Hello,

We run events for the one-pound plastic combat class and want a robot kit for our members. It should be a radio-controlled undercutter: it drives at its opponent and strikes with a weapon that spins flat, low under its nose. We expect to need about 150 kits a year.

Ready to fight, it may weigh no more than 454 g. Body and weapon must be plastic. Metal is allowed only in motors, electrics, fasteners, shafts and hubs. It has to fit our carry case, 280 x 170 x 75 mm inside.

Matches last three minutes, indoors, and it must finish one on a single charge. Our chargers serve 7.4 V packs and end in a 3.5 mm plug. We want a driving speed of 2 m/s, and it must keep driving when flipped. The weapon should strike within 15 mm of the floor, clear floor seams of 2 mm, reach 40 m/s at its tip and be back at speed within 2 s of a hit.

It gets rough treatment. Allow for 100 N on the side, rear, top or nose, whether from a shove or from someone leaning on it. Allow for 200 N from below when it lands on its nose. The recoil of its own full hit is about 400 N for a millisecond or two, forward or sideways, and it should fight on after that.

Our safety rules ask for a mechanical weapon lock and a power cut-off, both worked from outside with the robot closed. All motors must stop within 2 s of losing the radio signal.

Members build and repair it themselves with ordinary hand tools and no soldering. A broken weapon or drive has to be changed in the 20 minutes between fights.

Regards,
The events team

# The design

**What the class limit and the recoil demand**

Two gearmotors, a weapon motor, a pack and two tyres already weigh about 117 g. I budget 437 g for the whole robot, which leaves 17 g in hand. The hard load is the 400 N recoil. It acts at the bar's mid-height, 8 mm above the floor, while the body sits higher, so every hit also bends the nose.

**1. Three feet, one of them spinning**

Two driven wheels carry the rear, and a bump under the weapon carries the nose.
- Four driven wheels would add two gearmotors and two tyres, 65 g, which the budget doesn't have.
- A fixed skid would have to stand behind the weapon's sweep, less than 65 mm ahead of the axle. With the weapon at 130 mm, the nose could then dip.

**2. Wheels taller than the body**

The tyres are 63.5 mm in diameter and the chassis is 30 mm high, centred on the axle. Upside down, the robot rests on the tyres and on the tips of the front lid bolts, which end 7.6 mm below the tyres' tops. A 5 mm guard runs outside and behind the wheels. On its 70 mm free side, 100 N gives 100 x 70 / 4 = 1,750 N mm. Over 106 mm³, taken as solid above the chamfered foot, that is 16 MPa. I allow PLA 18 MPa for a lasting load and 45 MPa for seconds.

**3. A 130 mm bar straight on the motor**

An 1,100 rpm/V outrunner at 7.4 V turns 8,140 rpm unloaded. I estimate 7,400 rpm and 2.7 A against the air. At 65 mm radius that is 50 m/s.
- A belt would free the ratio but needs a second shaft. In steel, 5 x 45 mm, that shaft alone weighs 7 g, before pulleys and bearings.
- A 150 mm bar would fit the case. At the same speed its drag grows by about (150/130)⁴ = 1.8. It would draw some 240 mAh of the pack's 300 in a match, and I estimate 80 mAh for driving and spin-ups.

The bar is 10 mm thick and runs from 3 to 13 mm above the floor. Bevels of 2.5 mm point the teeth and cut drag. The front bolt heads lie over its sweep, so they are sunk 1 mm and clear it by 2.9 mm.

**4. The weapon hangs from the lid**

The motor's seat has to be about 43 mm above the floor to leave room for motor, hub and bar. In the chassis that seat would be a ceiling needing print support, and a cracked nose would cost the whole chassis. In the lid, printed top down, it lies near the bed.

The seat is 6 mm thick. At 5 mm a sideways hit may bring 50 MPa beside a motor screw, above PLA's 45, and at 6 mm about 50 x (5/6)² = 35 MPa. That is for a cool seat: PLA softens near 60 °C, so the seat's temperature after a full match must be measured. A 3 mm skirt surrounds the motor, and its sides run back as two beams to the rear bolts. They taper from 25.5 to 7 mm deep, following the bending moment. At the front bolts a forward hit gives 400 N x 28 mm = 11.2 N m. Over 451 mm³ for both beams that is 25 MPa, plus 3 MPa of direct pull. A bulkhead joins the beams and takes sideways blows down to the feet of the chassis's front posts.

**5. Drive torque and grip**

Each 16 mm gearmotor turns 700 rpm and stalls at 0.11 N m. Even with all the weight on the tyres and a friction of 1, a wheel slips at 2.2 N x 0.032 m = 0.07 N m, so it slips before the motor stalls. The rated torque is 0.03 N m, so hard pushing is for bursts. The gearbox's own bush carries the wheel.

The foam tyre is stretched from 12.7 mm onto a knurled 15 mm barrel. A quarter-turn retainer holds it, so once the drive is out, a tyre changes by hand. A printed clamp and two screws hold each gearmotor.

**6. Power, cut-off and lock**

A two-cell 300 mAh, 45C pack gives 13.5 A. The worst demand is 10 A for the weapon plus 2 x 1.5 A for stalled drives, 13 A. A 3.5 mm switch jack in the floor both charges the pack and cuts all power when its plug is pushed in. A 10 A blade fuse clears a short, but passes the half second of a spin-up.

A 6 mm detent pin passes through an ear of the lid and one arm of the bar. It holds the bar crosswise, clear of the front bolts, so the lid comes off with the weapon locked.

Lever connectors and plugs replace soldering. The wires from rear to front pass under battery and drives, and none crosses a moving joint. The weapon's phase leads have a 100 mm service loop, so they can be plugged in with the lid held over the tub.

**Making, at 150 a year**

- Chassis, lid, clamps, bar and bump: filament-printed PLA. This volume doesn't justify moulds, and members can have spares singly. Every shape is drawn to print without supports.
- Chassis: printed on its underside, so blows run along the layers, except at the roots of the front posts. These bend across the layers, where PLA is weaker, and must be sized for that. The ceilings of the sunk head recesses close in straight bridges.
- Lid: twelve perimeters make skirt, beams and bulkhead solid. The bulkhead's window is pointed to print without support.
- Clamps: printed on end, so the layers run round the motor. Pilot holes are drilled.
- Bar and bump: printed solid.
- Blade hub and wheel hubs: 6061-T6, turned, then milled and drilled, because they need threads and true bores.
- Retainers: laser cut from 1.5 mm 5052-H32.
- Drive controller: a 32 x 38 mm FR4 board, populated and supplied with its sockets.
- Bought: motors, tyres, pack, weapon controller, receiver, connectors, jack, fuse, lock pin and screws. Leads arrive already fitted.

**Assembly and service**

1. Fit jack, fuse, controllers, receiver and lever connectors in the chassis. Tie the controllers down.
2. On the bench, slide the clamp over each gearmotor. Fit the hub and its set screw, then tyre and retainer.
3. Lower the drives in, screw the clamps from below and plug in the motors.
4. Put the safety plug in the jack, then fit the battery.
5. Pass the weapon motor's plug through the bulkhead and screw the motor to the lid. Add blade hub, bar and bump, then the lock pin.
6. Connect the battery, join the phase plug, lower the lid, and fit four bolts and locknuts.

A bar changes by four screws from below. A drive needs the lid off, the battery lifted out, two clamp screws and one plug.

**Check against the brief**

- 454 g: missed once the changes below are in. The budget is 437 g, but my estimate with sliced prints is 453 g, without lock pin and safety plug. A weapon shaft like the 7 g one above makes that 453 + 7 = 460 g, before its bearings.
- Plastic body and weapon: met, with the aluminium retainers counted as part of the wheel hubs.
- Case: met. At most 247 mm long, with the bar forward and the safety plug's tail behind the guard, 149 wide, and 63.5 high with the lock pin's ring folded down.
- Three minutes on a charge: to be tested. I estimate 215 of 300 mAh.
- 7.4 V and 3.5 mm plug: met, but the jack doesn't balance the cells. For that the pack lifts out. Without it one cell can overcharge and catch fire, so the pack needs a protection board that passes 13 A and stops the charge when either cell is full.
- 2 m/s: to be tested. It is 2.3 unloaded and about 2.1 with half the weight dragging on the bump at a friction of 0.3.
- Drives inverted: met on a smooth floor. Whether the bolt tips catch on a seam is to be tested.
- Strike within 15 mm: met, 13 mm.
- 2 mm seams: to be tested. There is 3 mm when level, but only 3 – 61 x 2/130 = 2.06 mm with the tyres on a seam, a margin smaller than a print layer.
- 40 m/s: to be tested, 50 estimated.
- Back at speed in 2 s: to be tested. For 15 J at 775 rad/s, 0.087 N m needs at least 0.45 s.
- 100 N: side, rear and nose are to be tested. The guard's 16 MPa holds for a solid wall, and it prints with a light core. That can use up the little left below 18, so the guard needs enough perimeters to fill it. The lid's top is missed for leaning. Between the beams, 35 mm apart, a strip of the 2.5 mm plate half as wide as that gap sees at least 100 x 35 / 8 / 18.2 = 24 MPa, above the lasting 18. Behind the beams the plate only rests on walls 82 mm apart, and such a strip sees up to 100 x 82 / 4 / 42.7 = 48 MPa. That is above the 45 for seconds, so a shove there is missed too; one between the beams is to be tested. The plate must be thickened upward or propped from the floor until leaning stays below 18 everywhere, as ribs under it would meet the pack and wires.
- 200 N landing: missed for the motor. Its lower bearing takes all 200 N as thrust, and a bearing of 4 x 7 mm has a static rating of only about 110 N. The separate weapon bearings named below must carry this as well. The rest is to be tested.
- 400 N recoil: missed for the motor. Its 4 mm shaft sees 400 x 16.75 / 6.28 = 1,070 MPa and may bend, and the lower bearing takes some 900 N. In a sideways hit the lid may reach 35 MPa beside a motor screw and the root of a front post 45 MPa, and the tilting bar may touch the floor. Motor and lid are wearing parts; separate weapon bearings would cost mass I don't have. To fight on, it needs them all the same, on a shaft sized for 400 N, with thicker roots on the front posts. Whether the bar then stays off the floor is to be tested.
- Lock and cut-off from outside: met for the lock, to be tested for the cut-off. The jack's contact carries the whole current, and its rating must be confirmed. Rated below 13 A, it could weld shut, and a pull-out link must cut the power instead.
- Stop within 2 s of signal loss: to be tested. Left to coast, the weapon takes longer, so its controller is set to brake it on signal loss: half the spin-up torque takes 2 x 0.45 = 0.9 s, which leaves the receiver 1.1 s to notice the loss. The drives rely on their controller's firmware, which isn't in the model yet and must stop them on signal loss. Both times and the drives are to be tested.
- No soldering: met. Ordinary hand tools: met, with hex keys, a cross-head screwdriver, spanners and a cutter for the ties. Changes within 20 minutes: to be tested.

The model that follows doesn't have these changes yet, and all of them hold up its release. My estimate leaves 1 g for them, so the prints must first get lighter, but only where they take no blows. Whether that frees enough is still to be weighed.

design.py (build123d, millimetres) builds the pieces and their assembly, and ends with product, the parts list, where each made piece names the folder of its shop programs. Its other words: bodies: what moves as one, the first standing still; joins: how the copies of a body hold; joints: a tree, each at 0 in the pose drawn; flexible: thin and springy; rolls: how it runs on the floor; cables: drawn only; order: each copy with the way it comes from, and how far; show: about six seconds of the product at work; along: threaded on before the wire is fixed; beside: lies by the product; in_place: wound, tied or threaded where it sits; yearly: how many are made in a year; spec: the ratings, loads, sizes and flows of such a product; drives: what moves each axis; tools: tool points with their payload. Part 1 of 2:

FILE: design.py
"""One-pound printed undercutter: two driven foam wheels, and a bar that spins flat under the nose."""

from math import cos, radians, sin, tan

from build123d import *


UP = (Align.CENTER, Align.CENTER, Align.MIN)
DOWN = (Align.CENTER, Align.CENTER, Align.MAX)
SIDES = (-1, 1)  # left, right; +y is forward
PLAY = 0.2  # round whatever drops into a printed pocket
LEAD_IN, EDGE_BREAK = 0.5, 0.3
LAYER = 0.25  # of the printed pieces
ROOT_R = 0.4  # in turned shoulders

# Screws: unified 6-32 and 4-40, metric M3 and M2
UNC6_D, UNC6_PITCH, UNC6_HOLE = 3.505, 0.794, 3.9
UNC4_D, UNC4_PITCH = 2.845, 0.635
M3_D, M3_PITCH, M3_HOLE = 3, 0.5, 3.4
M2_D, M2_PITCH, M2_HOLE = 2, 0.4, 2.4
BUTTON_D, BUTTON_H, BUTTON_KEY = 6.65, 1.85, 1.98  # ASME B18.3 button head, 5/64 in key
LID_BOLT_L, BAR_SCREW_L = 38.1, 12.7
NUT_AF, NUT_H, NUT_HEX_H = 7.94, 3.6, 2.1  # thin nylon-insert nut, 5/16 in
SET_SCREW_L, SET_SCREW_KEY = 4.76, 1.27  # 0.050 in key
CAP_D, CAP_H, CAP_L, CAP_KEY = 5.5, 3, 10, 2.5  # ISO 4762
SUNK_D, SUNK_L, SUNK_KEY = 4.48, 12, 1.3  # ISO 10642
TAPPER_D, TAPPER_H, TAPPER_L, TAPPER_PILOT = 3.8, 1.66, 8, 1.7

# Tyres: the 2.5 x 0.75 in foam size
TYRE_D, TYRE_W, TYRE_EDGE = 63.5, 19.05, 2
TYRE_BORE = 12.7
TYRE_X = 45.75  # inner face

# Chassis: y = 0 at the axle, z = 0 at its underside
BODY_H = 30
AXLE_H = BODY_H / 2
GROUND_GAP = TYRE_D / 2 - AXLE_H
GUARD_X, REAR_Y, CORNER_R = 74.5, -40, 10
FOOT_IN, FOOT_H = 3, 4.5  # chamfer of the lower edge
TUB_X = 43
WEAPON_Y = 130
BOLT_X, BOLT_YS = 28.5, (40, 100)
FLANK, NOSE_R, SHOULDER_R = 30, 20.5, 20  # the flanks close in on a round nose
FRONT_Y, BAY_R = 109, 25  # front face, and its bay, through which the bar's boss comes down with the lid
GUARD_T, WALL_T, FLOOR_T, INNER_R = 5, 2, 2, 2
WELL_Y, RIB_T = 35, 2  # each wheel well ends at a cross rib
POST_D, POST_FOOT = 9, 1.5
HEAD_RECESS, HEAD_SINK = 7.2, 1  # the front bolts' heads lie over the bar's sweep, and are sunk clear of its flex
FENCE_T, FENCE_H = 1.5, 4  # pockets for the electrics
BACK_Y = REAR_Y + GUARD_T
BOLTS = [(side * BOLT_X, y) for y in BOLT_YS for side in SIDES]
BOLT_SEATS = [(x, y, HEAD_SINK if y == BOLT_YS[1] else 0) for x, y in BOLTS]

# Lid: z = 0 at its underside
LID_T, LID_REAR_Y, LID_CORNER_R, LID_EDGE = 2.5, -38, 3, 1
LID_PLAY = 0.3  # to the chassis, wherever it reaches down into it
PAD_T, PAD_Y = 2.5, 92  # thicker from the front bolts to the nose
SEAT_T = 3.5  # and thicker still round the weapon motor's screws
SKIRT_T, SKIRT_H = 3, BODY_H - FOOT_H  # round the weapon motor
TAPER_Y, TAIL_H, TAIL_L = 118, 7, 12  # the skirt's sides run back to the rear bolts as two tapered beams
BULKHEAD_Y, BULKHEAD_H = WEAPON_Y - BAY_R, BODY_H - FLOOR_T - LEAD_IN  # its front face; it joins the beams and closes the tub
HAUNCH = 3.5  # between the skirt and the motor's seat; it also centres the motor
WINDOW_W, WINDOW_H, WINDOW_R, WINDOW_BLEND = 15, 7, 2, 6  # in the bulkhead, for the weapon motor's plug; pointed below, to print without support
KEEPER_T, KEEPER_L = 3, 10  # fins that hold the electrics down
VENT_D = 6  # over the end of the motor's shaft
GILLS, GILL_PITCH, GILL_W, GILL_H, GILL_Z = 4, 30, 3, 12, -14  # cooling slots round the skirt's front; its sides stay whole

# Weapon lock: a 6 x 40 detent pin goes down through an ear of the lid and either arm of the bar, and its ball catches under a ledge there.
# It holds the bar crosswise, clear of the chassis and the front bolts, so that the lid goes on and comes off with the bar locked
DETENT_D, DETENT_GRIP, DETENT_TIP, DETENT_BALL, DETENT_BALL_OUT = 6, 40, 7, 2.5, 0.55
DETENT_SHOULDER, DETENT_TAB, DETENT_EYE, DETENT_RING = (10, 2), (3.5, 8), 2.5, (25, 1.5)
DETENT_HOLE, DETENT_RELIEF, DETENT_LEDGE, DETENT_BOSS = 6.3, 8, 3.25, (11, 10)
DETENT_R = 25  # to the right of the weapon's axis
EAR_BLEND = 4  # where the pin's ear meets the flank
DETENT_AT = (-82, 160)
DETENT_EYE_Z = DETENT_SHOULDER[1] + DETENT_TAB[1] - DETENT_EYE / 2 - DETENT_RING[1]

# 16 mm gearmotor: z = 0 at the gearbox's face, the shaft points to +z
GEARBOX_D, GEARBOX_L = 16, 14
CAN_D, CAN_FLATS, CAN_L, CAN_CAP = 15.5, 12, 19.5, 2
BUSH_D, BUSH_L, REAR_BUSH_L = 6, 2.5, 1.5
SHAFT_D, SHAFT_FLAT, SHAFT_L, SHAFT_IN, SHAFT_PLAY = 3, 2.5, 19, 6, 0.02
MOTOR_TAG, MOTOR_TAG_OFF = (1.5, 0.4, 2.5), 5.5
FACE_HOLES = 11  # two spare M2 holes in the gearbox's face
GEARBOX_X = TUB_X - WALL_T
NOTCH_W, NOTCH_MOUTH = BUSH_D + 2 * LID_PLAY, 20  # the bush drops into a flared notch in the tub's wall

# Motor clamp, in the gearmotor's frame
CLAMP_L, CLAMP_KEY_L, CLAMP_T = 18, 4, 2.5  # its narrow end keys the can's flats
EAR_W, EAR_H, CLAMP_GAP = 31, 7, 0.5  # the screws draw on the gap under its ears
CLAMP_SCREW_Y, CLAMP_SCREW_IN = 12.5, 6
SADDLE_H = 9

# Twist-lock wheel hub: z = 0 at its inner face
HUB_FLANGE_D, HUB_FLANGE_T = 22, 1.5
BARREL_D, TYRE_SQUEEZE = 15, 1.55  # the knurled barrel stretches the foam by a sixth, and the retainer squeezes it
LOCK_D, LOCK_W, LUG_FLATS, LUG_T = 10.5, 1.85, 11, 1.5
SQUARE_L = 1.2  # the foam pushes the turned retainer onto a square under the lugs
HUB_RELIEF_D, HUB_RELIEF_L, SET_SCREW_Z = 8, 12, 5.5
RETAINER_T, RETAINER_PLAY, GRIP_D, GRIPS = 1.5, 0.3, 4, 6
RETAINER_Z = HUB_FLANGE_T + TYRE_W - TYRE_SQUEEZE
LUG_Z = RETAINER_Z + RETAINER_T
HUB_L = LUG_Z + LUG_T
HUB_OUT = TYRE_X - HUB_FLANGE_T - GEARBOX_X

# 2822 outrunner: z = 0 at its mounting face, the bell hangs toward -z
BELL_D, OUTRUNNER_L, BASE_D, BASE_T = 28, 22, 27, 4
MOUNT_CROSS, MOUNT_TURN = (19, 16), 45  # the standard 16 x 19 M3 pattern
STATOR_D, STACK_L, TEETH, TUBE_D, TUBE_L = 22, 8, 12, 9, 18.5
MAGNETS, MAGNET_T, MAGNET_W, AIR_GAP = 14, 1.5, 4, 0.25
BELL_GAP, BELL_END_T, SPOKE_W = 0.5, 3, 6
SPINDLE_D, STUB_L = 4, 4
BEARING_D, BEARING_W, BEARING_SINK = 7, 2.5, 1.5  # MR74
CLIP_D, CLIP_T = 5.5, 0.5
ROTOR_SCREWS, ROTOR_PCD, ROTOR_GRIP = 3, 11, 3
MOUNTS = [(side * span / 2 * cos(radians(MOUNT_TURN + 90 * k)), side * span / 2 * sin(radians(MOUNT_TURN + 90 * k))) for k, span in enumerate(MOUNT_CROSS) for side in SIDES]
MOUNT_Z = GROUND_GAP + BODY_H - SEAT_T
ROTOR_Z = MOUNT_Z - OUTRUNNER_L
STACK_Z = -(BASE_T + TUBE_L) / 2

# Bar and bump: z = 0 at the floor
BAR_L, BAR_T, BAR_Z, BOSS_D = 130, 10, 3, 46  # as long as the pack can spin for a match
ARM_ROOT, ARM_NECK, NECK_X = 34, 22, 48
TOOTH_ANGLE, HEEL_R, GULLET_R, BEVEL = 20, 60, 6, 2.5
BAR_BORE, BAR_SCREWS, BAR_PCD = 18, 4, 25.4
BUMP_D, BUMP_H, BUMP_WEB, BUMP_RECESS, BUMP_PLAY = 36, 7, 2, 7.4, 0.3
BAR_TOP = BAR_Z + BAR_T

# Blade hub: z = 0 where the bar bears on it
BLADE_FLANGE_D, BLADE_FLANGE_T, BLADE_NECK_D = 32, 5, 18
PILOT_D, PILOT_L = BAR_BORE + 0.06, 3  # a tight push into the bar; it centres, and the screws drive
PILOT_FLATS = 16.2  # they bring the bar's holes into line with the threads
SINK_D, ROTOR_HOLE = 5, 2.2
BLADE_HUB_H = ROTOR_Z - BAR_TOP
SINK_Z = BLADE_HUB_H + ROTOR_GRIP - SUNK_L  # the countersunk heads' faces

# Switch and charge jack for a 3.5 mm plug: z = 0 on the floor's inner face, the neck points down
JACK_AT = (35, -22)
JACK_NECK_D, JACK_PITCH, JACK_NECK_L, JACK_PANEL = 6, 0.5, 4.5, 2.5
JACK_BODY, JACK_OFF, JACK_NUT_AF, JACK_NUT_T = (9, 10.5, 10), -0.75, 8, 1.8
JACK_COLLAR_D, JACK_COLLAR_T, JACK_BORE, JACK_TAG = 8, 1, 3.6, (1.2, 0.3, 3.5)
JACK_TAGS = {"tip": (-2.8, 3.6), "switch": (2.8, 3.6), "sleeve": (0, -5.4)}
PLUG_D, PLUG_L, PLUG_GROOVE_Z = 3.5, 14, 10  # the jack's spring latches in the groove
PLUG_GRIP = (8, 34, 5)  # flat and at a right angle: it clears the floor by 9.75 and is worked from behind the guard
PLUG_AT = (82, 135)

# Battery, lever connectors and receiver, in the chassis's frame
BATTERY, CELL_R, BATTERY_Y, BATTERY_PLAY = (45, 17, 12), 1.5, 27, 0.6  # a pouch pack varies and swells
SLEEVE_L, SLEEVE_T, SLEEVE_SQUEEZE = 40, 2, 0.5  # foam round the pack
PIER_X, PIER_T, HORN_T, HORN_H = 9, 3, 4, 7  # the pack lies on two piers, right under the lid, and all wires pass beneath it
STOP_W, STOP_L = 8, 5  # at its ends
CUSHION = SLEEVE_T - SLEEVE_SQUEEZE
BATTERY_Z = BODY_H - CUSHION - BATTERY[2]
LEVER, LEVER_PITCH, LEVER_PORT_Y, LEVER_PORT_D = (18.7, 8.3, 18.6), 5.8, 0.9, 3.6  # ports up
LEVER_XS = {"red": -3.6, "black": 17}
LEVER_Y = BACK_Y + PLAY + LEVER[1] / 2
RECEIVER, RECEIVER_X, CHANNELS = (22, 16, 4.5), -28.5, 4
RECEIVER_Y = BACK_Y + PLAY + RECEIVER[1] / 2
PIN_PITCH, PIN_W, PIN_L, PIN_1 = 2.54, 0.64, 6, (-6, 0.75)  # standard servo header
SERVO_PLUG_W, SERVO_PLUG_L = 2.5, 14
CONTACT_GRIP = 0.03

# Controllers, each tied down on a plinth
PLINTH_H, PLINTH_W, TUNNEL_W, TUNNEL_H, ROOF_L = 3.5, 7, 3.5, 2, 3
TIE_W, TIE_T, TIE_HEAD = 2.5, 1, (5, 4.7, 3.6)
ESC, ESC_AT, ESC_PITCH = (16, 26, 6), (7, 66), 3.5
BOARD, BOARD_AT, BOARD_R, BOARD_TIE_X = (32, 38, 1.6), (-23, 69), 1, -2
PAD_ROW = -16  # wire holes along the board's rear edge
POWER_PADS = {"plus": 3, "minus": 7.2}
SIGNAL_PADS = {"channel 1": (-13.6, -12.6), "channel 2": (-13.6, PAD_ROW), "5 V": (-10, PAD_ROW), "ground": (-6.4, PAD_ROW)}
POWER_DRILL, SIGNAL_DRILL, SOCKET_DRILL = 0.85, 0.6, 0.75
DECK_Z = FLOOR_T + PLINTH_H

# The gearmotors' JST PH plugs and their upright sockets, poles along y: places on the board, left motor first
SOCKETS = [(12, -0.5), (12, 9.5)]
PH, PH_PITCH, PH_OFF, PH_WALL, PH_MATED = (4.5, 5.9, 6), 2, 0.55, 0.5, 8
PH_PIN, PH_TAIL, PH_BASE, PH_KEY = 0.5, 3.4, 1.5, 2

# Power lamp: a light pipe, flush in the lid, over the board's LED
LAMP_AT, PIPE_D, PIPE_HEAD_D, PIPE_L, PIPE_BOSS = (13, 16), 3, 4, 23, (6, 5)
PIPE_AT = (BOARD_AT[0] + LAMP_AT[0], BOARD_AT[1] + LAMP_AT[1])

# Keyed connector pairs: mated size (across, along y, high) and pitch
XT30, XT30_PITCH, XT30_AT = (10.2, 21, 5.2), 5, (26.5, 72)  # battery; on edge on a pillar, with a finger's room on each side
MR30, MR30_PITCH, MR30_AT = (13.3, 19, 5.2), 3.5, (6, 91)  # weapon motor; its plug is tied under the lid
RCY, RCY_PITCH, RCY_AT = (5.6, 22, 3.8), 2.5, (-13, -3)  # drive controller
PILLAR_L = 7
XT30_Z = BODY_H - PLAY - XT30[0] / 2
MR30_Z = BODY_H - PAD_T - PLINTH_H - MR30[2]
MR30_TIE = (MR30_AT[0], MR30_AT[1] + MR30[1] / 4)
BALANCE, BALANCE_PITCH, BALANCE_X = (7.5, 9.8, 4.1), 2.5, -32.5  # the battery's JST XH balance plug, along x

# Mini blade fuse (ISO 8820-3 type F): x = 0 where the blades leave its body. It stands on edge by the right wall, blades forward
FUSE, FUSE_Y = (8.8, 10.9, 3.8), 57
BLADE, BLADE_PITCH = (7.5, 2.8, 0.8), 8.1
RECEPTACLE = (14, 4.4, 2.8)  # sleeved, for a 2.8 x 0.8 blade
FUSE_X = GEARBOX_X - PLAY - FUSE[2] / 2
FUSE_H = BLADE_PITCH + RECEPTACLE[1]


def flank_x(y, inset=0):
    """Half the width between the flanks at y, inset inside their outer faces."""
    return (NOSE_R - inset + (WEAPON_Y - y) * sin(radians(FLANK))) / cos(radians(FLANK))


def flank_y(x, inset=0):
    return WEAPON_Y - (x * cos(radians(FLANK)) - NOSE_R + inset) / sin(radians(FLANK))


def mirrored(*right):
    """A whole outline from the corners of its right half, rear to front."""
    return [*right, *[(-x, y) for x, y in reversed(right)]]


def nose(rear, inset=0):
    """The plan between the flanks, from rear to the round tip."""
    touch_y = WEAPON_Y + (NOSE_R - inset) * sin(radians(FLANK))
    with BuildSketch() as plan:
        Polygon(*mirrored((flank_x(rear, inset), rear), (flank_x(touch_y, inset), touch_y)), align=None)
        with Locations((0, WEAPON_Y)):
            Circle(NOSE_R - inset)
    return plan.sketch


def fence(size, height=FENCE_H, play=PLAY):
    """A low wall round a part of that size, with a lead-in."""
    with BuildPart() as wall:
        Box(size[0] + 2 * (play + FENCE_T), size[1] + 2 * (play + FENCE_T), height, align=UP)
        Box(size[0] + 2 * play, size[1] + 2 * play, height, align=UP, mode=Mode.SUBTRACT)
        chamfer(wall.faces().sort_by(Axis.Z)[-1].inner_wires()[0].edges(), LEAD_IN)
    return wall.part


def rails(width, length, height=FENCE_H):
    """Two low walls along y, for a part of that width to lie between."""
    with BuildPart() as walls:
        with GridLocations(width + 2 * PLAY + FENCE_T, 0, 2, 1):
            Box(FENCE_T, length, height, align=UP)
    return walls.part


def notch_x(z):
    """Half the width of a shaft's notch at that height of the chassis."""
    return (NOTCH_W + (NOTCH_MOUTH - NOTCH_W) * (z - AXLE_H) / (BODY_H - AXLE_H)) / 2


def beam_depth(y):
    """How far the lid's beams reach down at y."""
    return TAIL_H + (SKIRT_H - TAIL_H) * (y - BOLT_YS[0]) / (TAPER_Y - BOLT_YS[0])


def cradle(gap, seat, cheek_t, cheek_h, length):
    """A pier with two cheeks, for a part to lie between; it stands on the floor, and the gap runs along y."""
    with BuildPart() as pier:
        Box(gap + 2 * cheek_t, length, seat + cheek_h - FLOOR_T, align=UP)
        with Locations((0, 0, seat - FLOOR_T)):
            Box(gap, length, cheek_h, align=UP, mode=Mode.SUBTRACT)
        chamfer(pier.edges().filter_by(Axis.Y).group_by(Axis.Z)[-1].sort_by(Axis.X)[1:3], LEAD_IN)
    return pier.part


def plinth(length):
    """A block along x with a channel for a cable tie, roofed at both ends."""
    with BuildPart() as block:
        Box(length, PLINTH_W, PLINTH_H, align=UP)
        Box(length, TUNNEL_W, TUNNEL_H, align=UP, mode=Mode.SUBTRACT)
        Box(length - 2 * ROOF_L, TUNNEL_W, PLINTH_H, align=UP, mode=Mode.SUBTRACT)
    return block.part


def head_recess():
    """The room for a sunk bolt head; its ceiling closes as a slot and then a square, so that each layer is a straight bridge."""
    with BuildPart() as recess:
        Cylinder(HEAD_RECESS / 2, HEAD_SINK, align=UP)
        for layers, length in ((1, HEAD_RECESS), (2, UNC6_HOLE)):
            with BuildSketch():
                Rectangle(UNC6_HOLE, length)
                Circle(HEAD_RECESS / 2, mode=Mode.INTERSECT)
            extrude(amount=HEAD_SINK + layers * LAYER)
    return recess.part


def make_chassis():
    with BuildPart() as chassis:
        # guard and flanks
        with BuildSketch() as plan:
            Polygon(*mirrored((GUARD_X, REAR_Y), (GUARD_X, flank_y(GUARD_X)), (flank_x(FRONT_Y), FRONT_Y)), align=None)
            rear, shoulders, _ = plan.vertices().group_by(Axis.Y)
            fillet(rear, CORNER_R)
            fillet(shoulders, SHOULDER_R)
        extrude(amount=BODY_H)
        underside = chassis.faces().sort_by(Axis.Z)[0]
        chamfer(underside.edges(), FOOT_IN, FOOT_H, reference=underside)

        # wheel wells, the windows ahead of them, and the bay for the weapon motor
        with BuildSketch() as openings:
            Polygon((TUB_X, BACK_Y), (GUARD_X - GUARD_T, BACK_Y), (GUARD_X - GUARD_T, WELL_Y), (TUB_X, WELL_Y), align=None)
            fillet(openings.vertices().group_by(Axis.Y)[0].sort_by(Axis.X)[-1], CORNER_R - GUARD_T)
            Polygon((TUB_X, WELL_Y + RIB_T), (flank_x(WELL_Y + RIB_T, GUARD_T), WELL_Y + RIB_T), (TUB_X, flank_y(TUB_X, GUARD_T)), align=None)
            fillet([v for v in openings.vertices() if v.Y > 0 or v.X < TYRE_X], INNER_R)
            mirror(about=Plane.YZ)
            with Locations((0, WEAPON_Y)):
                Circle(BAY_R)
        extrude(amount=BODY_H, mode=Mode.SUBTRACT)

        # tub, open at the front between the posts that are left in its corners
        post_x, post_y = NOSE_R + LID_PLAY, BOLT_YS[1] - POST_D / 2
        with BuildSketch(Plane.XY.offset(FLOOR_T)) as tub:
            Polygon(*mirrored((GEARBOX_X, BACK_Y), (GEARBOX_X, flank_y(GEARBOX_X, GUARD_T)), (flank_x(post_y, GUARD_T), post_y), (post_x, post_y), (post_x, FRONT_Y)), align=None)
            fillet([v for v in tub.vertices() if abs(abs(v.X) - post_x) + abs(v.Y - post_y) < PLAY], POST_D / 2)
            fillet(tub.vertices().group_by(Axis.Y)[0], INNER_R)
        extrude(amount=BODY_H, mode=Mode.SUBTRACT)
        roots = chassis.edges().filter_by(GeomType.CIRCLE).filter_by_position(Axis.Z, FLOOR_T - PLAY, FLOOR_T + PLAY).filter_by_position(Axis.Y, post_y, BOLT_YS[1])
        chamfer(roots, POST_FOOT)
        with Locations(*[(x, y, FLOOR_T) for x, y in BOLTS[:2]]):
            Cylinder(POST_D / 2, BODY_H - PAD_T - FLOOR_T, align=UP)
            Cone(POST_D / 2 + POST_FOOT, POST_D / 2, POST_FOOT, align=UP)

        # step for the lid's pad, and a flared gate for its beams and bulkhead
        with BuildSketch(Plane.XY.offset(BODY_H - PAD_T)):
            add(nose(PAD_Y, GUARD_T))
        extrude(amount=PAD_T, mode=Mode.SUBTRACT)
        step_z = BODY_H - PAD_T
        with BuildSketch(Plane.XZ.offset(-FRONT_Y)):
            Polygon(*mirrored((post_x, step_z - 4 * LEAD_IN), (post_x + 2 * LEAD_IN, step_z)), align=None)
        extrude(amount=FRONT_Y - post_y, mode=Mode.SUBTRACT)

        # gearbox saddles, and notches for the shafts
        saddle_l = GEARBOX_L - LEAD_IN
        for side in SIDES:
            with BuildSketch(Plane.YZ.offset(side * GEARBOX_X)):
                Rectangle(CAN_FLATS - PLAY, SADDLE_H, align=(Align.CENTER, Align.MIN))
                with Locations((0, AXLE_H)):
                    Circle(GEARBOX_D / 2, mode=Mode.SUBTRACT)
            extrude(amount=-side * saddle_l)
            with BuildSketch(Plane.YZ.offset(side * GEARBOX_X)):
                Polygon(*mirrored(*[(notch_x(z), z) for z in (AXLE_H, BODY_H)]), align=None)
                with Locations((0, AXLE_H)):
                    Circle(NOTCH_W / 2)
            extrude(amount=side * WALL_T, mode=Mode.SUBTRACT)

        # piers and end stops for the battery, and a pillar for its plug
        with Locations(*[Location((side * PIER_X, BATTERY_Y, FLOOR_T), (0, 0, 90)) for side in SIDES]):
            add(cradle(BATTERY[1] + 2 * CUSHION, BATTERY_Z - CUSHION, HORN_T, HORN_H, PIER_T))
        with BuildSketch(Plane.XY.offset(FLOOR_T)):
            with Locations((BATTERY[0] / 2 + BATTERY_PLAY, BATTERY_Y)):
                Rectangle(FENCE_T, STOP_W, align=(Align.MIN, Align.CENTER))
                Rectangle(STOP_L, FENCE_T, align=(Align.MIN, Align.CENTER))
            mirror(about=Plane.YZ)
        extrude(amount=BATTERY_Z + FENCE_H - FLOOR_T)
        with Locations((*XT30_AT, FLOOR_T)):
            add(cradle(XT30[2] + 2 * PLAY, XT30_Z - XT30[0] / 2, FENCE_T, FENCE_H, PILLAR_L))

        # pockets for receiver, lever connectors, jack, plugs and fuse
        with Locations((RECEIVER_X, RECEIVER_Y, FLOOR_T)):
            add(fence(RECEIVER))
        with Locations(*[(x, LEVER_Y, FLOOR_T) for x in LEVER_XS.values()]):
            add(fence(LEVER, 2 * FENCE_H))
        with Locations((JACK_AT[0], JACK_AT[1] + JACK_OFF, FLOOR_T)):
            add(fence(JACK_BODY))
            Box(JACK_BODY[0] + FENCE_T, JACK_BODY[1] + FENCE_T, JACK_PANEL - FLOOR_T, align=UP)
        with Locations((*RCY_AT, FLOOR_T)):
            add(rails(RCY[0], RCY[1] / 2))
        with Locations(Location((BALANCE_X, BATTERY_Y, FLOOR_T), (0, 0, 90))):
            add(rails(BALANCE[1], BALANCE[0] / 2))
        with Locations((FUSE_X, FUSE_Y, FLOOR_T)):
            add(rails(FUSE[2], FUSE[0], FUSE_H / 2))

        # plinths and end stops for the controllers
        with Locations((*ESC_AT, FLOOR_T)):
            add(plinth(ESC[0]))
            for end in SIDES:
                with Locations((0, end * (ESC[1] / 2 - FENCE_T), 0)):
                    Box(ESC[0] / 2, 2 * FENCE_T + 2 * PLAY, PLINTH_H, align=UP)
                with Locations((0, end * (ESC[1] / 2 + PLAY + FENCE_T / 2), 0)):
                    Box(ESC[0] / 2, FENCE_T, PLINTH_H + FENCE_T, align=UP)
        with Locations((*BOARD_AT, FLOOR_T)):
            with Locations(Location((BOARD_TIE_X, 0, 0), (0, 0, 90))):
                add(plinth(BOARD[1]))
            for end in SIDES:
                with Locations((end * (BOARD[0] / 2 - FENCE_T), 0, 0)):
                    Box(2 * FENCE_T + 2 * PLAY, BOARD[1] / 2, PLINTH_H, align=UP)
                with Locations((end * (BOARD[0] / 2 + PLAY + FENCE_T / 2), 0, 0)):
                    Box(FENCE_T, BOARD[1] / 2, PLINTH_H + BOARD[2], align=UP)

        # holes from below: lid bolts, clamp screws, jack
        with Locations(*BOLTS):
            Cylinder(UNC6_HOLE / 2, BODY_H, align=UP, mode=Mode.SUBTRACT)
            Cone(UNC6_HOLE / 2 + EDGE_BREAK, UNC6_HOLE / 2, EDGE_BREAK, align=UP, mode=Mode.SUBTRACT)
        with Locations(*BOLTS[2:]):
            add(head_recess(), mode=Mode.SUBTRACT)
        with GridLocations(2 * (GEARBOX_X - CLAMP_SCREW_IN), 2 * CLAMP_SCREW_Y, 2, 2):
            Cylinder(M2_HOLE / 2, FLOOR_T, align=UP, mode=Mode.SUBTRACT)
        with Locations(JACK_AT):
            Cylinder(JACK_NECK_D / 2 + PLAY, JACK_PANEL, align=UP, mode=Mode.SUBTRACT)
    return chassis.part


def keeper(length, width, depth):
    """A fin that hangs from the lid, with a lead-in at its tip."""
    with BuildPart() as fin:
        Box(length, width, depth, align=DOWN)
        chamfer(fin.edges().group_by(Axis.Z)[0], LEAD_IN)
    return fin.part


def eared_nose(rear):
    """The nose's plan, with the ear for the lock pin blended into its right flank."""
    with BuildSketch() as plan:
        add(nose(rear))
        with Locations((DETENT_R, WEAPON_Y)):
            Circle(DETENT_BOSS[0] / 2)
        fillet([v for v in plan.vertices() if abs(Vector(v.X - DETENT_R, v.Y - WEAPON_Y).length - DETENT_BOSS[0] / 2) < PLAY and abs(v.X - flank_x(v.Y)) < PLAY], EAR_BLEND)
    return plan.sketch


def make_lid():
    room = BODY_H - FLOOR_T - PLAY
    detent_at = (DETENT_R, WEAPON_Y)
    with BuildPart() as lid:
        with BuildSketch() as plan:
            with Locations((0, LID_REAR_Y)):
                Rectangle(2 * TUB_X, flank_y(TUB_X) - LID_REAR_Y, align=(Align.CENTER, Align.MIN))
            fillet(plan.vertices().group_by(Axis.Y)[0], LID_CORNER_R)
            add(eared_nose(flank_y(TUB_X)))
        extrude(amount=LID_T)
        chamfer(lid.faces().sort_by(Axis.Z)[-1].edges(), LID_EDGE)

        # the skirt goes round the motor, and its sides carry the blows straight back past the front bolts to the rear ones
        with BuildSketch():
            for r, mode in ((NOSE_R, Mode.ADD), (NOSE_R - SKIRT_T, Mode.SUBTRACT)):
                with Locations((0, WEAPON_Y)):
                    Circle(r, mode=mode)
                    Rectangle(2 * r, WEAPON_Y - BOLT_YS[0], align=(Align.CENTER, Align.MAX), mode=mode)
        extrude(amount=-SKIRT_H)
        with BuildSketch(Plane.YZ):
            Polygon((BOLT_YS[0], -TAIL_H), (BOLT_YS[0], -SKIRT_H), (TAPER_Y, -SKIRT_H), align=None)
        extrude(amount=NOSE_R, both=True, mode=Mode.SUBTRACT)
        with BuildSketch(*[Plane((0, WEAPON_Y, GILL_Z), (0, 0, 1), at.position) for at in PolarLocations(1, GILLS, 90 - (GILLS - 1) * GILL_PITCH / 2, GILLS * GILL_PITCH)]):
            SlotOverall(GILL_H, GILL_W)
        extrude(amount=NOSE_R, mode=Mode.SUBTRACT)

        # the pad drops between the flanks
        with BuildSketch():
            add(nose(PAD_Y, GUARD_T + LID_PLAY))
            add(eared_nose(FRONT_Y + LID_PLAY))
        extrude(amount=-PAD_T)

        # the motor's seat fills the skirt, back to the bulkhead
        with BuildSketch():
            with Locations((0, WEAPON_Y)):
                Circle(NOSE_R - SKIRT_T / 2)
                Rectangle(2 * NOSE_R - SKIRT_T, BAY_R + SKIRT_T / 2, align=(Align.CENTER, Align.MAX))
        extrude(amount=-SEAT_T)

        # the bulkhead keeps the beams square, and takes a sideways blow down to the feet of the front posts
        with BuildSketch(Plane.XZ.offset(-BULKHEAD_Y)) as bulkhead:
            Rectangle(2 * NOSE_R, BULKHEAD_H, align=(Align.CENTER, Align.MAX))
            chamfer(bulkhead.vertices().group_by(Axis.Y)[0], POST_FOOT)
        extrude(amount=SKIRT_T)
        with BuildSketch(Plane.XZ.offset(-BULKHEAD_Y)) as window:
            with Locations((MR30_AT[0], MR30_Z + MR30[2] / 2 - BODY_H)):
                Polygon((0, -(WINDOW_H + WINDOW_W) / 2), *mirrored((WINDOW_W / 2, -WINDOW_H / 2), (WINDOW_W / 2, WINDOW_H / 2)), align=None)
            tip, shoulders, corners = window.vertices().group_by(Axis.Y)
            fillet(tip + corners, WINDOW_R)
            fillet(shoulders, WINDOW_BLEND)
        extrude(amount=SKIRT_T, mode=Mode.SUBTRACT)
        seat = lid.faces().filter_by(Plane.XY).filter_by_position(Axis.Z, -SEAT_T - PLAY, -SEAT_T + PLAY).sort_by_distance((0, WEAPON_Y, -SEAT_T))[0]
        chamfer([edge for edge in seat.edges() if edge.center().Y > BULKHEAD_Y + PLAY], HAUNCH)

        # and a foot carries each beam's tail over to its post
        with BuildSketch():
            x, y = BOLTS[1]
            Polygon((NOSE_R - SKIRT_T, y), (NOSE_R, y), (x, y - POST_D / 2), (x, y + POST_D / 2), (NOSE_R, y + TAIL_L), (NOSE_R - SKIRT_T, y + TAIL_L), align=None)
            with Locations((x, y)):
                Circle(POST_D / 2)
            mirror(about=Plane.YZ)
        extrude(amount=-PAD_T)

        # plinth for the weapon motor's plug; bosses for the lock pin and the light pipe
        with Locations(Location((*MR30_TIE, -PAD_T), (180, 0, 0))):
            add(plinth(MR30[0]))
        for at, (d, depth) in ((detent_at, DETENT_BOSS), (PIPE_AT, PIPE_BOSS)):
            with Locations(at):
                Cylinder(d / 2, depth, align=DOWN)

        # tabs close the shafts' notches; fins hold lever connectors, receiver and fuse down
        for side in SIDES:
            with BuildSketch(Plane.YZ.offset(side * (GEARBOX_X + PLAY))):
                Polygon(*mirrored(*[(notch_x(z) - 2 * PLAY, z - BODY_H) for z in (AXLE_H + BUSH_D / 2 + LEAD_IN, BODY_H)]), align=None)
            extrude(amount=side * (WALL_T - PLAY))
        with Locations(*[(x, BACK_Y + LID_PLAY + KEEPER_T / 2) for x in LEVER_XS.values()]):
            add(keeper(KEEPER_L, KEEPER_T, room - LEVER[2]))
        with Locations((RECEIVER_X, BACK_Y + LID_PLAY + KEEPER_T)):
            add(keeper(KEEPER_L, KEEPER_T, room - RECEIVER[2]))
        with Locations((FUSE_X, FUSE_Y + KEEPER_L / 2)):
            add(keeper(KEEPER_T, KEEPER_L, room - FUSE_H))

        with Locations(*[(x, y, LID_T) for x, y in BOLTS]):
            CounterSinkHole(UNC6_HOLE / 2, UNC6_HOLE / 2 + EDGE_BREAK, LID_T + PAD_T, 90)
        with Locations((0, WEAPON_Y, LID_T)):
            Hole(VENT_D / 2, LID_T + SEAT_T)
            with Locations(*MOUNTS):
                Hole(M3_HOLE / 2, LID_T + SEAT_T)
        with Locations((*detent_at, LID_T)):
            CounterSinkHole(DETENT_HOLE / 2, DETENT_HOLE / 2 + LEAD_IN, LID_T + DETENT_BOSS[1], 90)
        with Locations((*PIPE_AT, LID_T)):
            CounterSinkHole((PIPE_D + PLAY) / 2, PIPE_HEAD_D / 2, LID_T + PIPE_BOSS[1], 90)
    return lid.part


def make_motor_clamp():
    foot_y = FLOOR_T + CLAMP_GAP - AXLE_H
    inner_z = -PLAY - CLAMP_L
    with BuildPart() as clamp:
        with BuildSketch(Plane.XY.offset(inner_z)) as section:
            Circle(GEARBOX_D / 2 + CLAMP_T)
            with Locations((0, foot_y)):
                Rectangle(GEARBOX_D + 2 * CLAMP_T, -foot_y, align=(Align.CENTER, Align.MIN))
                Rectangle(EAR_W, EAR_H, align=(Align.CENTER, Align.MIN))
            fillet([v for v in section.vertices() if abs(v.Y - foot_y - EAR_H) < PLAY], LEAD_IN)
        extrude(amount=CLAMP_L)

        # the slot straddles the can's flats and the chassis's saddle
        with BuildSketch(Plane.XY.offset(inner_z)):
            Circle(CAN_D / 2 + PLAY)
            Rectangle(CAN_FLATS + PLAY, BODY_H, mode=Mode.INTERSECT)
            Rectangle(CAN_FLATS + PLAY, AXLE_H, align=(Align.CENTER, Align.MAX))
        extrude(amount=CLAMP_L, mode=Mode.SUBTRACT)

        # the bore's crown bears on the gearbox
        with Locations((0, -PLAY / 2, -PLAY)):
            Cylinder((GEARBOX_D + PLAY) / 2, CLAMP_L - CLAMP_KEY_L, align=DOWN, mode=Mode.SUBTRACT)
            Cone((GEARBOX_D + PLAY) / 2, (GEARBOX_D + PLAY) / 2 + LEAD_IN, LEAD_IN, align=DOWN, mode=Mode.SUBTRACT)
        with BuildSketch(Plane((0, foot_y, -CLAMP_SCREW_IN), (1, 0, 0), (0, 1, 0))):
            with GridLocations(2 * CLAMP_SCREW_Y, 0, 2, 1):
                Circle(TAPPER_PILOT / 2)
        extrude(amount=EAR_H, mode=Mode.SUBTRACT)
    return clamp.part


def make_bar():
    tip = (BAR_L / 2 * cos(radians(TOOTH_ANGLE)), BAR_L / 2 * sin(radians(TOOTH_ANGLE)))
    arm = [(0, -ARM_ROOT / 2), (NECK_X, -ARM_NECK / 2), (HEEL_R, -ARM_NECK / 2), tip, (NECK_X, ARM_NECK / 2)]
    with BuildPart() as bar:
        # two hooked teeth; it turns anticlockwise, seen from above
        with BuildSketch(Plane.XY.offset(BAR_Z)) as plan:
            Polygon(*arm, *[(-x, -y) for x, y in arm], align=None)
            Circle(BOSS_D / 2)
            fillet([v for v in plan.vertices() if abs(v.X) < tip[0] - PLAY], GULLET_R)
        extrude(amount=BAR_T)

        # bevels above and below point the teeth and about halve the air's drag
        chamfer(bar.edges().group_by(Axis.Z)[0] + bar.edges().group_by(Axis.Z)[-1], BEVEL)

        # flat-bottomed pocket for the bump
        with Locations((0, 0, BAR_Z)):
            Cylinder(BUMP_D / 2 + BUMP_PLAY, BUMP_H - BAR_Z, align=UP, mode=Mode.SUBTRACT)
        chamfer(bar.faces().sort_by(Axis.Z)[0].inner_wires()[0].edges(), LEAD_IN)

        # bore with two flats for the hub's pilot
        with BuildSketch(Plane.XY.offset(BAR_TOP)):
            Circle(BAR_BORE / 2)
            Rectangle(BAR_BORE, PILOT_FLATS, mode=Mode.INTERSECT)
        extrude(amount=-BAR_T, mode=Mode.SUBTRACT)
        chamfer(bar.faces().sort_by(Axis.Z)[-1].inner_wires()[0].edges(), LEAD_IN)

        # holes for the screws; for the lock pin, one on the middle line of each arm
        with Locations((0, 0, BAR_TOP)):
            with PolarLocations(BAR_PCD / 2, BAR_SCREWS):
                Hole(UNC6_HOLE / 2, BAR_T)
            with PolarLocations(DETENT_R, 2):
                CounterSinkHole(DETENT_HOLE / 2, DETENT_HOLE / 2 + LEAD_IN, BAR_T, 90)
        with Locations((0, 0, BAR_TOP - DETENT_LEDGE)), PolarLocations(DETENT_R, 2):
            Cylinder(DETENT_RELIEF / 2, BAR_T, align=DOWN, mode=Mode.SUBTRACT)
    return bar.part


def make_bump():
    r = BUMP_D / 2
    with BuildPart() as bump:
        with BuildSketch(Plane.XZ):
            with BuildLine():
                TangentArc((0, 0), (r, BAR_Z), tangent=(1, 0))
                Polyline((r, BAR_Z), (r, BUMP_H - LEAD_IN), (r - LEAD_IN, BUMP_H), (0, BUMP_H), (0, 0))
            make_face()
        revolve(axis=Axis.Z)
        with Locations(Rotation(180, 0, 0)), PolarLocations(BAR_PCD / 2, BAR_SCREWS):
            CounterBoreHole(UNC6_HOLE / 2, BUMP_RECESS / 2, BUMP_H - BUMP_WEB, BUMP_H)
    return bump.part


def make_blade_hub():
    with BuildPart() as hub:
        with BuildSketch(Plane.XZ) as section:
            Polygon((SPINDLE_D / 2, -PILOT_L), (PILOT_D / 2, -PILOT_L), (PILOT_D / 2, 0), (BLADE_FLANGE_D / 2, 0), (BLADE_FLANGE_D / 2, BLADE_FLANGE_T),
                    (BLADE_NECK_D / 2, BLADE_FLANGE_T), (BLADE_NECK_D / 2, BLADE_HUB_H), (SPINDLE_D / 2, BLADE_HUB_H), align=None)
            levels = section.vertices().group_by(Axis.Y)
            chamfer([levels[0].sort_by(Axis.X)[-1], *section.vertices().group_by(Axis.X)[-1], *levels[-1]], LEAD_IN)
            fillet([levels[1].sort_by(Axis.X)[0], levels[2].sort_by(Axis.X)[0]], ROOT_R)
        revolve(axis=Axis.Z)
        with GridLocations(0, PILOT_FLATS + PILOT_D, 1, 2):
            Box(PILOT_D, PILOT_D, PILOT_L, align=DOWN, mode=Mode.SUBTRACT)
        with Locations((0, 0, BLADE_FLANGE_T)), PolarLocations(BAR_PCD / 2, BAR_SCREWS):
            Hole(UNC6_D / 2, BLADE_FLANGE_T)
        with PolarLocations(ROTOR_PCD / 2, ROTOR_SCREWS):
            Cylinder(ROTOR_HOLE / 2, BLADE_HUB_H, align=UP, mode=Mode.SUBTRACT)
            with Locations((0, 0, SINK_Z - (SINK_D - SUNK_D) / 2)):
                Cylinder(SINK_D / 2, BLADE_HUB_H, align=DOWN, mode=Mode.SUBTRACT)
                Cone(SINK_D / 2, 0, SINK_D / 2, align=UP, mode=Mode.SUBTRACT)
    return hub.part


def make_wheel_hub():
    square_z, relief_z = LUG_Z - SQUARE_L, HUB_L - HUB_RELIEF_L
    groove_z = square_z - LOCK_W
    point = (HUB_RELIEF_D - SHAFT_D) / 2 / tan(radians(59))
    with BuildPart() as hub:
        with BuildSketch(Plane.XZ) as section:
            Polygon((SHAFT_D / 2, 0), (HUB_FLANGE_D / 2, 0), (HUB_FLANGE_D / 2, HUB_FLANGE_T), (BARREL_D / 2, HUB_FLANGE_T), (BARREL_D / 2, groove_z),
                    (LOCK_D / 2, groove_z), (LOCK_D / 2, square_z), (BARREL_D / 2, square_z), (BARREL_D / 2, HUB_L),
                    (HUB_RELIEF_D / 2, HUB_L), (HUB_RELIEF_D / 2, relief_z), (SHAFT_D / 2, relief_z - point), align=None)
            levels = section.vertices().group_by(Axis.Y)
            chamfer([levels[0].sort_by(Axis.X)[0], levels[-1].sort_by(Axis.X)[-1]], LEAD_IN)
            fillet(levels[1].sort_by(Axis.X)[0], ROOT_R)
        revolve(axis=Axis.Z)

        # two flats leave the lugs, and two more under these make the square; the retainer turns only while it is pressed down into the groove
        with Locations((0, 0, square_z)):
            with GridLocations(LUG_FLATS + BARREL_D, 0, 2, 1):
                Box(BARREL_D, BARREL_D, SQUARE_L + LUG_T, align=UP, mode=Mode.SUBTRACT)
            with GridLocations(0, LUG_FLATS + BARREL_D, 1, 2):
                Box(BARREL_D, BARREL_D, SQUARE_L, align=UP, mode=Mode.SUBTRACT)
        with Locations(Location((0, 0, SET_SCREW_Z), (-90, 0, 0))):
            Hole(UNC4_D / 2)
    return hub.part


def make_retainer():
    with BuildPart() as retainer:
        with BuildSketch():
            Circle(HUB_FLANGE_D / 2)
            with PolarLocations(HUB_FLANGE_D / 2 + GRIP_D / 4, GRIPS):
                Circle(GRIP_D / 2, mode=Mode.SUBTRACT)  # finger grips
        extrude(amount=RETAINER_T)
        with BuildSketch():
            Circle((BARREL_D + RETAINER_PLAY) / 2)
            Rectangle(HUB_FLANGE_D, LUG_FLATS + RETAINER_PLAY, mode=Mode.INTERSECT)
        extrude(amount=RETAINER_T, mode=Mode.SUBTRACT)
    return retainer.part


def make_drive_controller():
    with BuildPart() as board:
        with BuildSketch():
            RectangleRounded(*BOARD[:2], BOARD_R)
            with Locations(*[(x, PAD_ROW) for x in POWER_PADS.values()]):
                Circle(POWER_DRILL / 2, mode=Mode.SUBTRACT)
            with Locations(*SIGNAL_PADS.values()):
                Circle(SIGNAL_DRILL / 2, mode=Mode.SUBTRACT)
            with Locations(*SOCKETS), GridLocations(0, PH_PITCH, 1, 2):
                Circle(SOCKET_DRILL / 2, mode=Mode.SUBTRACT)
        extrude(amount=BOARD[2])
    return board.part


# Bought units


def make_tyre():
    with BuildPart() as tyre:
        Cylinder(TYRE_D / 2, TYRE_W, align=UP)
        fillet(tyre.edges().filter_by(GeomType.CIRCLE), TYRE_EDGE)
        Hole(TYRE_BORE / 2)
    return tyre.part


def make_gearmotor():
    with BuildPart() as motor:
        Cylinder(GEARBOX_D / 2, GEARBOX_L, align=DOWN)
        chamfer(motor.edges().filter_by(GeomType.CIRCLE), EDGE_BREAK)
        Cylinder(BUSH_D / 2, BUSH_L, align=UP)
        for start, length, step in ((GEARBOX_L, CAN_L - CAN_CAP, 0), (GEARBOX_L + CAN_L - CAN_CAP, CAN_CAP, LEAD_IN)):  # can, brush cap
            with BuildSketch(Plane.XY.offset(-start)):
                Circle((CAN_D - step) / 2)
                Rectangle(CAN_FLATS - step, CAN_D, mode=Mode.INTERSECT)
            extrude(amount=-length)
        with Locations((0, 0, -GEARBOX_L - CAN_L)):
            Cylinder(BUSH_D / 2, REAR_BUSH_L, align=DOWN)
            with GridLocations(0, 2 * MOTOR_TAG_OFF, 1, 2):
                Box(*MOTOR_TAG, align=DOWN)
        with Locations((0, 0, BUSH_L)):
            Hole(SHAFT_D / 2, BUSH_L + SHAFT_IN)
        with GridLocations(FACE_HOLES, 0, 2, 1):
            Hole(M2_D / 2, M2_D)
    return motor.part


def make_gearmotor_shaft():
    with BuildPart() as shaft:
        with Locations((0, 0, SHAFT_L)):
            Cylinder((SHAFT_D - SHAFT_PLAY) / 2, SHAFT_L + SHAFT_IN - PLAY, align=DOWN)
        chamfer(shaft.edges().group_by(Axis.Z)[-1], EDGE_BREAK)
        with Locations((0, SHAFT_FLAT, SHAFT_L)):
            Box(SHAFT_D, SHAFT_D, SHAFT_L - BUSH_L - LEAD_IN, align=DOWN, mode=Mode.SUBTRACT)
    return shaft.part


def make_outrunner_base():
    with BuildPart() as base:
        Cylinder(BASE_D / 2, BASE_T, align=DOWN)
        with PolarLocations(BASE_D / 2, 3, 0, 270):
            Cylinder(BASE_D / 6, BASE_T, align=DOWN, mode=Mode.SUBTRACT)  # air inlets; the leads leave at the rear
        Cylinder(TUBE_D / 2, TUBE_L, align=DOWN)
        CounterBoreHole(BEARING_D / 2 - LEAD_IN, BEARING_D / 2, BEARING_SINK + BEARING_W)
        with Locations((0, 0, -TUBE_L)):
            Cylinder(BEARING_D / 2, BEARING_W, align=UP, mode=Mode.SUBTRACT)
        with Locations(*MOUNTS):
            Hole(M3_D / 2, BASE_T)
    return base.part


def make_outrunner_stator():
    tooth_l = (STATOR_D - TUBE_D) / 2
    with BuildPart() as stator:
        with BuildSketch():
            Circle(TUBE_D / 2 + 1)
            with PolarLocations(STATOR_D / 2 - tooth_l / 2, TEETH):
                Rectangle(tooth_l, 1.6)
            with PolarLocations(STATOR_D / 2, TEETH):
                Rectangle(1.6, 4.4)  # pole shoes
            Circle(STATOR_D / 2, mode=Mode.INTERSECT)
            Circle(TUBE_D / 2, mode=Mode.SUBTRACT)
        extrude(amount=STACK_L / 2, both=True)
        with PolarLocations(STATOR_D / 2 - 2.7, TEETH):
            Box(3.4, 3.2, STACK_L + 4)  # coils
    return stator.part


def make_outrunner_bearing():
    with BuildPart() as bearing:
        Cylinder(BEARING_D / 2, BEARING_W, align=UP)
        Hole(SPINDLE_D / 2)
    return bearing.part


def make_outrunner_bell():
    magnet_r = STATOR_D / 2 + AIR_GAP
    with BuildPart() as bell:
        with BuildSketch(Plane.XY.offset(-OUTRUNNER_L)):
            Circle(BELL_D / 2)
            Circle(magnet_r + MAGNET_T, mode=Mode.SUBTRACT)
        extrude(amount=OUTRUNNER_L - BASE_T - BELL_GAP)
        with BuildSketch(Plane.XY.offset(-OUTRUNNER_L)):
            Circle(ROTOR_PCD / 2 + M2_D)
            with PolarLocations(BELL_D / 4, ROTOR_SCREWS):
                Rectangle(BELL_D / 2 - 1, SPOKE_W)
        extrude(amount=BELL_END_T)
        with Locations((0, 0, STACK_Z)), PolarLocations(magnet_r + (MAGNET_T + PLAY) / 2, MAGNETS):
            Box(MAGNET_T + PLAY, MAGNET_W, STACK_L + 1)
        with Locations((0, 0, -OUTRUNNER_L - STUB_L)):
            Cylinder((SPINDLE_D - SHAFT_PLAY) / 2, STUB_L + OUTRUNNER_L - PLAY, align=UP)
        chamfer(bell.edges().group_by(Axis.Z)[0], EDGE_BREAK)
        with Locations((0, 0, SHAFT_PLAY - BEARING_SINK), (0, 0, -TUBE_L - SHAFT_PLAY - CLIP_T)):
            Cylinder(CLIP_D / 2, CLIP_T, align=UP)  # the clip over the upper bearing, and the collar on which the nose's weight stands
        with Locations((0, 0, -OUTRUNNER_L)), PolarLocations(ROTOR_PCD / 2, ROTOR_SCREWS):
            Cylinder(M2_D / 2, BELL_END_T, align=UP, mode=Mode.SUBTRACT)
    return bell.part


def pack(size, radius, along):
    """A wrapped or sleeved block that stands on z = 0."""
    with BuildPart() as block:
        Box(*size, align=UP)
        fillet(block.edges().filter_by(along), radius)
    return block.part


def make_battery():
    with BuildPart() as battery:
        with Locations((0, 0, 0), (0, 0, BATTERY[2] / 2)):
            add(pack((*BATTERY[:2], BATTERY[2] / 2), CELL_R, Axis.X))  # two pouch cells in one wrap
    return battery.part


def make_battery_sleeve():
    with BuildPart() as sleeve:
        with BuildSketch(Plane.YZ), Locations((0, BATTERY[2] / 2)):
            RectangleRounded(BATTERY[1] + 2 * SLEEVE_T, BATTERY[2] + 2 * SLEEVE_T, CELL_R + SLEEVE_T)
            RectangleRounded(*BATTERY[1:], CELL_R, mode=Mode.SUBTRACT)
        extrude(amount=SLEEVE_L / 2, both=True)
    return sleeve.part


def make_weapon_controller():
    return pack(ESC, 2, Axis.Y)


def make_lever_connector():
    with BuildPart() as connector:
        add(pack(LEVER, 1, Axis.Z))
        with Locations((0, LEVER_PORT_Y, LEVER[2])), GridLocations(LEVER_PITCH, 0, 3, 1):
            Hole(LEVER_PORT_D / 2, LEVER_PORT_D)
        with Locations((0, LEVER[1] / 2, LEVER[2])), GridLocations(LEVER_PITCH, 0, 2, 1):
            Box(0.8, 2, LEVER[2] - 5, align=DOWN, mode=Mode.SUBTRACT)  # between the three levers
    return connector.part


def pin_at(channel, row):
    """On the receiver; the rows are signal, 5 V and ground."""
    return PIN_1[0] + (channel - 1) * PIN_PITCH, PIN_1[1] + row * PIN_PITCH


def make_receiver():
    with BuildPart() as receiver:
        add(pack(RECEIVER, 1.5, Axis.Z))
        with Locations(*[(*pin_at(channel + 1, row), RECEIVER[2]) for channel in range(CHANNELS) for row in range(3)]):
            Box(PIN_W, PIN_W, PIN_L, align=UP)
    return receiver.part


def servo_plug(poles):
    with BuildPart() as plug:
        with Locations((0, (poles - 1) * PIN_PITCH / 2)):
            Box(SERVO_PLUG_W, SERVO_PLUG_W + (poles - 1) * PIN_PITCH, SERVO_PLUG_L, align=UP)
        chamfer(plug.edges().filter_by(Axis.Z).group_by(Axis.X)[0], EDGE_BREAK)
        with Locations(*[(0, row * PIN_PITCH) for row in range(poles)]):
            Box(PIN_W - CONTACT_GRIP, PIN_W - CONTACT_GRIP, PIN_L + LEAD_IN, align=UP, mode=Mode.SUBTRACT)
    return plug.part


def make_servo_plug():
    return servo_plug(3)


def make_signal_plug():
    return servo_plug(1)

def connector_half(size, socket):
    """Half of a mated pair along y: the socket lies at -y, and the plug's keyed nose enters it."""
    width, length, height = size
    with BuildPart() as nose_in:
        with Locations((0, 0, height / 2)):
            Box(width - 1.4, length / 4, height - 1.4, align=(Align.CENTER, Align.MAX, Align.CENTER))
        chamfer(nose_in.edges().filter_by(Axis.Y).group_by(Axis.X)[0], height / 6)
    with BuildPart() as half:
        Box(width, length / 2, height, align=(Align.CENTER, Align.MAX if socket else Align.MIN, Align.MIN))
        chamfer(half.edges().filter_by(Axis.Y), LEAD_IN)
        add(nose_in.part, mode=Mode.SUBTRACT if socket else Mode.ADD)
    return half.part


def make_battery_socket():
    return connector_half(XT30, True)


def make_battery_plug():
    return connector_half(XT30, False)


def make_phase_socket():
    return connector_half(MR30, True)


def make_phase_plug():
    return connector_half(MR30, False)


def make_pigtail_socket():
    return connector_half(RCY, True)


def make_pigtail_plug():
    return connector_half(RCY, False)


def make_motor_socket():
    with BuildPart() as socket:
        with Locations((PH_OFF, 0)):
            Box(*PH, align=UP)
        with Locations((PH_OFF, 0, PH_BASE)):
            Box(PH[0] - 2 * PH_WALL, PH[1] - 2 * PH_WALL, PH[2], align=UP, mode=Mode.SUBTRACT)
        with Locations((PH_OFF - PH[0] / 2, 0, PH_BASE)):
            Box(2 * PH_WALL, PH_KEY, PH[2], align=UP, mode=Mode.SUBTRACT)  # keyway
        with Locations((0, 0, -PH_TAIL)), GridLocations(0, PH_PITCH, 1, 2):
            Box(PH_PIN, PH_PIN, PH_TAIL + PH[2] - PH_WALL, align=UP)
    return socket.part


def make_motor_plug():
    with BuildPart() as plug:
        with Locations((PH_OFF, 0, PH_BASE)):
            Box(PH[0] - 2 * PH_WALL - PLAY, PH[1] - 2 * PH_WALL - PLAY, PH_MATED - PH_BASE, align=UP)
        chamfer(plug.edges().group_by(Axis.Z)[0], EDGE_BREAK)
        with Locations((PH_OFF, 0, PH_MATED)):
            Box(*PH[:2], PH_BASE, align=DOWN)  # grip
        with Locations((PH_OFF - PH[0] / 2 + PH_WALL, 0, PH_MATED)):
            Box(2 * PH_WALL, PH_KEY - PLAY, PH[2], align=DOWN)  # key
        with GridLocations(0, PH_PITCH, 1, 2):
            Box(PH_PIN - CONTACT_GRIP, PH_PIN - CONTACT_GRIP, PH[2], align=UP, mode=Mode.SUBTRACT)
    return plug.part


def make_light_pipe():
    with BuildPart() as pipe:
        Cylinder(PIPE_D / 2, PIPE_L, align=DOWN)
        Cone(PIPE_D / 2, PIPE_HEAD_D / 2, (PIPE_HEAD_D - PIPE_D) / 2, align=DOWN)
        chamfer(pipe.edges().group_by(Axis.Z)[0], EDGE_BREAK)
    return pipe.part


def make_balance_plug():
    with BuildPart() as plug:
        Box(*BALANCE, align=UP)
        with Locations((-BALANCE[0] / 2, 0, BALANCE[2] / 2)), GridLocations(0, BALANCE_PITCH, 1, 3):
            Box(BALANCE[0], 1, 1, mode=Mode.SUBTRACT)  # contacts
        with Locations((0, 0, BALANCE[2])), GridLocations(0, 2 * BALANCE_PITCH, 1, 2):
            Box(BALANCE[0], 0.8, 0.8, align=UP)  # keys
    return plug.part


def make_fuse():
    with BuildPart() as fuse:
        with Locations((-FUSE[0] / 2, 0, 0)):
            Box(*FUSE)
        chamfer(fuse.edges().group_by(Axis.X)[0], LEAD_IN)
        with Locations((BLADE[0] / 2, 0, 0)), GridLocations(0, BLADE_PITCH, 1, 2):
            Box(*BLADE)
    return fuse.part


def make_fuse_receptacle():
    with BuildPart() as receptacle:
        with Locations((RECEPTACLE[0] / 2, 0, 0)):
            Box(*RECEPTACLE)
        fillet(receptacle.edges().filter_by(Axis.X), LEAD_IN)
        with Locations((BLADE[0] / 2, 0, 0)):
            Box(BLADE[0] + 2 * LEAD_IN, BLADE[1], BLADE[2] - CONTACT_GRIP, mode=Mode.SUBTRACT)
    return receptacle.part


def cable_tie(width, height):
    """Drawn tight round a part that lies on a plinth; z = 0 on the plinth."""
    under = PLINTH_H - TUNNEL_H
    with BuildPart() as tie:
        with BuildSketch(Plane.XZ):
            with Locations((0, (height - under) / 2)):
                RectangleRounded(width + 2 * TIE_T, height + under + 2 * TIE_T, TIE_T)
                Rectangle(width, height + under, mode=Mode.SUBTRACT)
        extrude(amount=TIE_W / 2, both=True)
        with Locations((0, 0, height)):
            Box(*TIE_HEAD, align=UP)
    return tie.part


def make_drive_tie():
    return cable_tie(BOARD[1], BOARD[2])


def make_weapon_tie():
    return cable_tie(ESC[0], ESC[2])


def make_phase_tie():
    return cable_tie(MR30[0], MR30[2])


def make_jack_body():
    with BuildPart() as body:
        with Locations((0, JACK_OFF)):
            Box(*JACK_BODY, align=UP)
        chamfer(body.edges().filter_by(Axis.Z), LEAD_IN)
        Cylinder(JACK_BORE / 2, PLUG_L - JACK_NECK_L, align=UP, mode=Mode.SUBTRACT)
        Cylinder(JACK_COLLAR_D / 2, JACK_COLLAR_T, align=UP, mode=Mode.SUBTRACT)
        with Locations(*[(*at, JACK_BODY[2]) for at in JACK_TAGS.values()]):
            Box(*JACK_TAG, align=UP)
    return body.part


def make_jack_neck():
    with BuildPart() as neck:
        Cylinder(JACK_NECK_D / 2, JACK_NECK_L, align=DOWN)
        Cylinder(JACK_COLLAR_D / 2, JACK_COLLAR_T, align=UP)
        Hole(JACK_BORE / 2)
        chamfer(neck.edges().group_by(Axis.Z)[0], EDGE_BREAK)
    return neck.part


def make_jack_nut():
    with BuildPart() as nut:
        with BuildSketch():
            RegularPolygon(JACK_NUT_AF / 2, 6, major_radius=False)
            Circle(JACK_NECK_D / 2, mode=Mode.SUBTRACT)
        extrude(amount=-JACK_NUT_T)
    return nut.part


def make_safety_plug():
    with BuildPart() as plug:
        Cylinder(PLUG_D / 2, PLUG_L, align=UP)
        chamfer(plug.edges().group_by(Axis.Z)[-1], 1)
        with Locations((0, 0, PLUG_GROOVE_Z)):
            Torus(PLUG_D / 2 + LEAD_IN, 2 * LEAD_IN, mode=Mode.SUBTRACT)
        with BuildSketch(), Locations((0, (PLUG_GRIP[0] - PLUG_GRIP[1]) / 2)):
            SlotOverall(PLUG_GRIP[1], PLUG_GRIP[0], rotation=90)
        extrude(amount=-PLUG_GRIP[2])
        fillet(plug.edges().group_by(Axis.Z)[0], 2 * LEAD_IN)
    return plug.part


def make_lock_pin():
    with BuildPart() as pin:
        Cylinder(DETENT_D / 2, DETENT_SHOULDER[1] + DETENT_TAB[1], align=UP)
        Box(DETENT_TAB[0], DETENT_D, DETENT_SHOULDER[1] + DETENT_TAB[1], align=UP, mode=Mode.INTERSECT)
        with Locations(Location((0, 0, DETENT_EYE_Z), (0, 90, 0))):
            Cylinder(DETENT_EYE / 2, DETENT_D, mode=Mode.SUBTRACT)
        Cylinder(DETENT_SHOULDER[0] / 2, DETENT_SHOULDER[1], align=UP)
        Cylinder(DETENT_D / 2, DETENT_GRIP + DETENT_TIP, align=DOWN)
        chamfer(pin.edges().group_by(Axis.Z)[0], 2 * LEAD_IN)
        with Locations(((DETENT_D - DETENT_BALL) / 2 + DETENT_BALL_OUT, 0, -DETENT_GRIP - DETENT_BALL / 2)):
            Sphere(DETENT_BALL / 2)
    return pin.part


def make_lock_ring():
    r = (DETENT_RING[0] - DETENT_RING[1]) / 2
    with BuildPart() as ring:
        with Locations(Location((0, 0, DETENT_EYE_Z + r), (90, 0, 0))):
            Torus(r, DETENT_RING[1] / 2)
    return ring.part


# Screws: z = 0 where the head bears, the shank points to -z


def hex_socket(key):
    with BuildSketch() as socket:
        RegularPolygon(key / 2, 6, major_radius=False)
    return socket.sketch
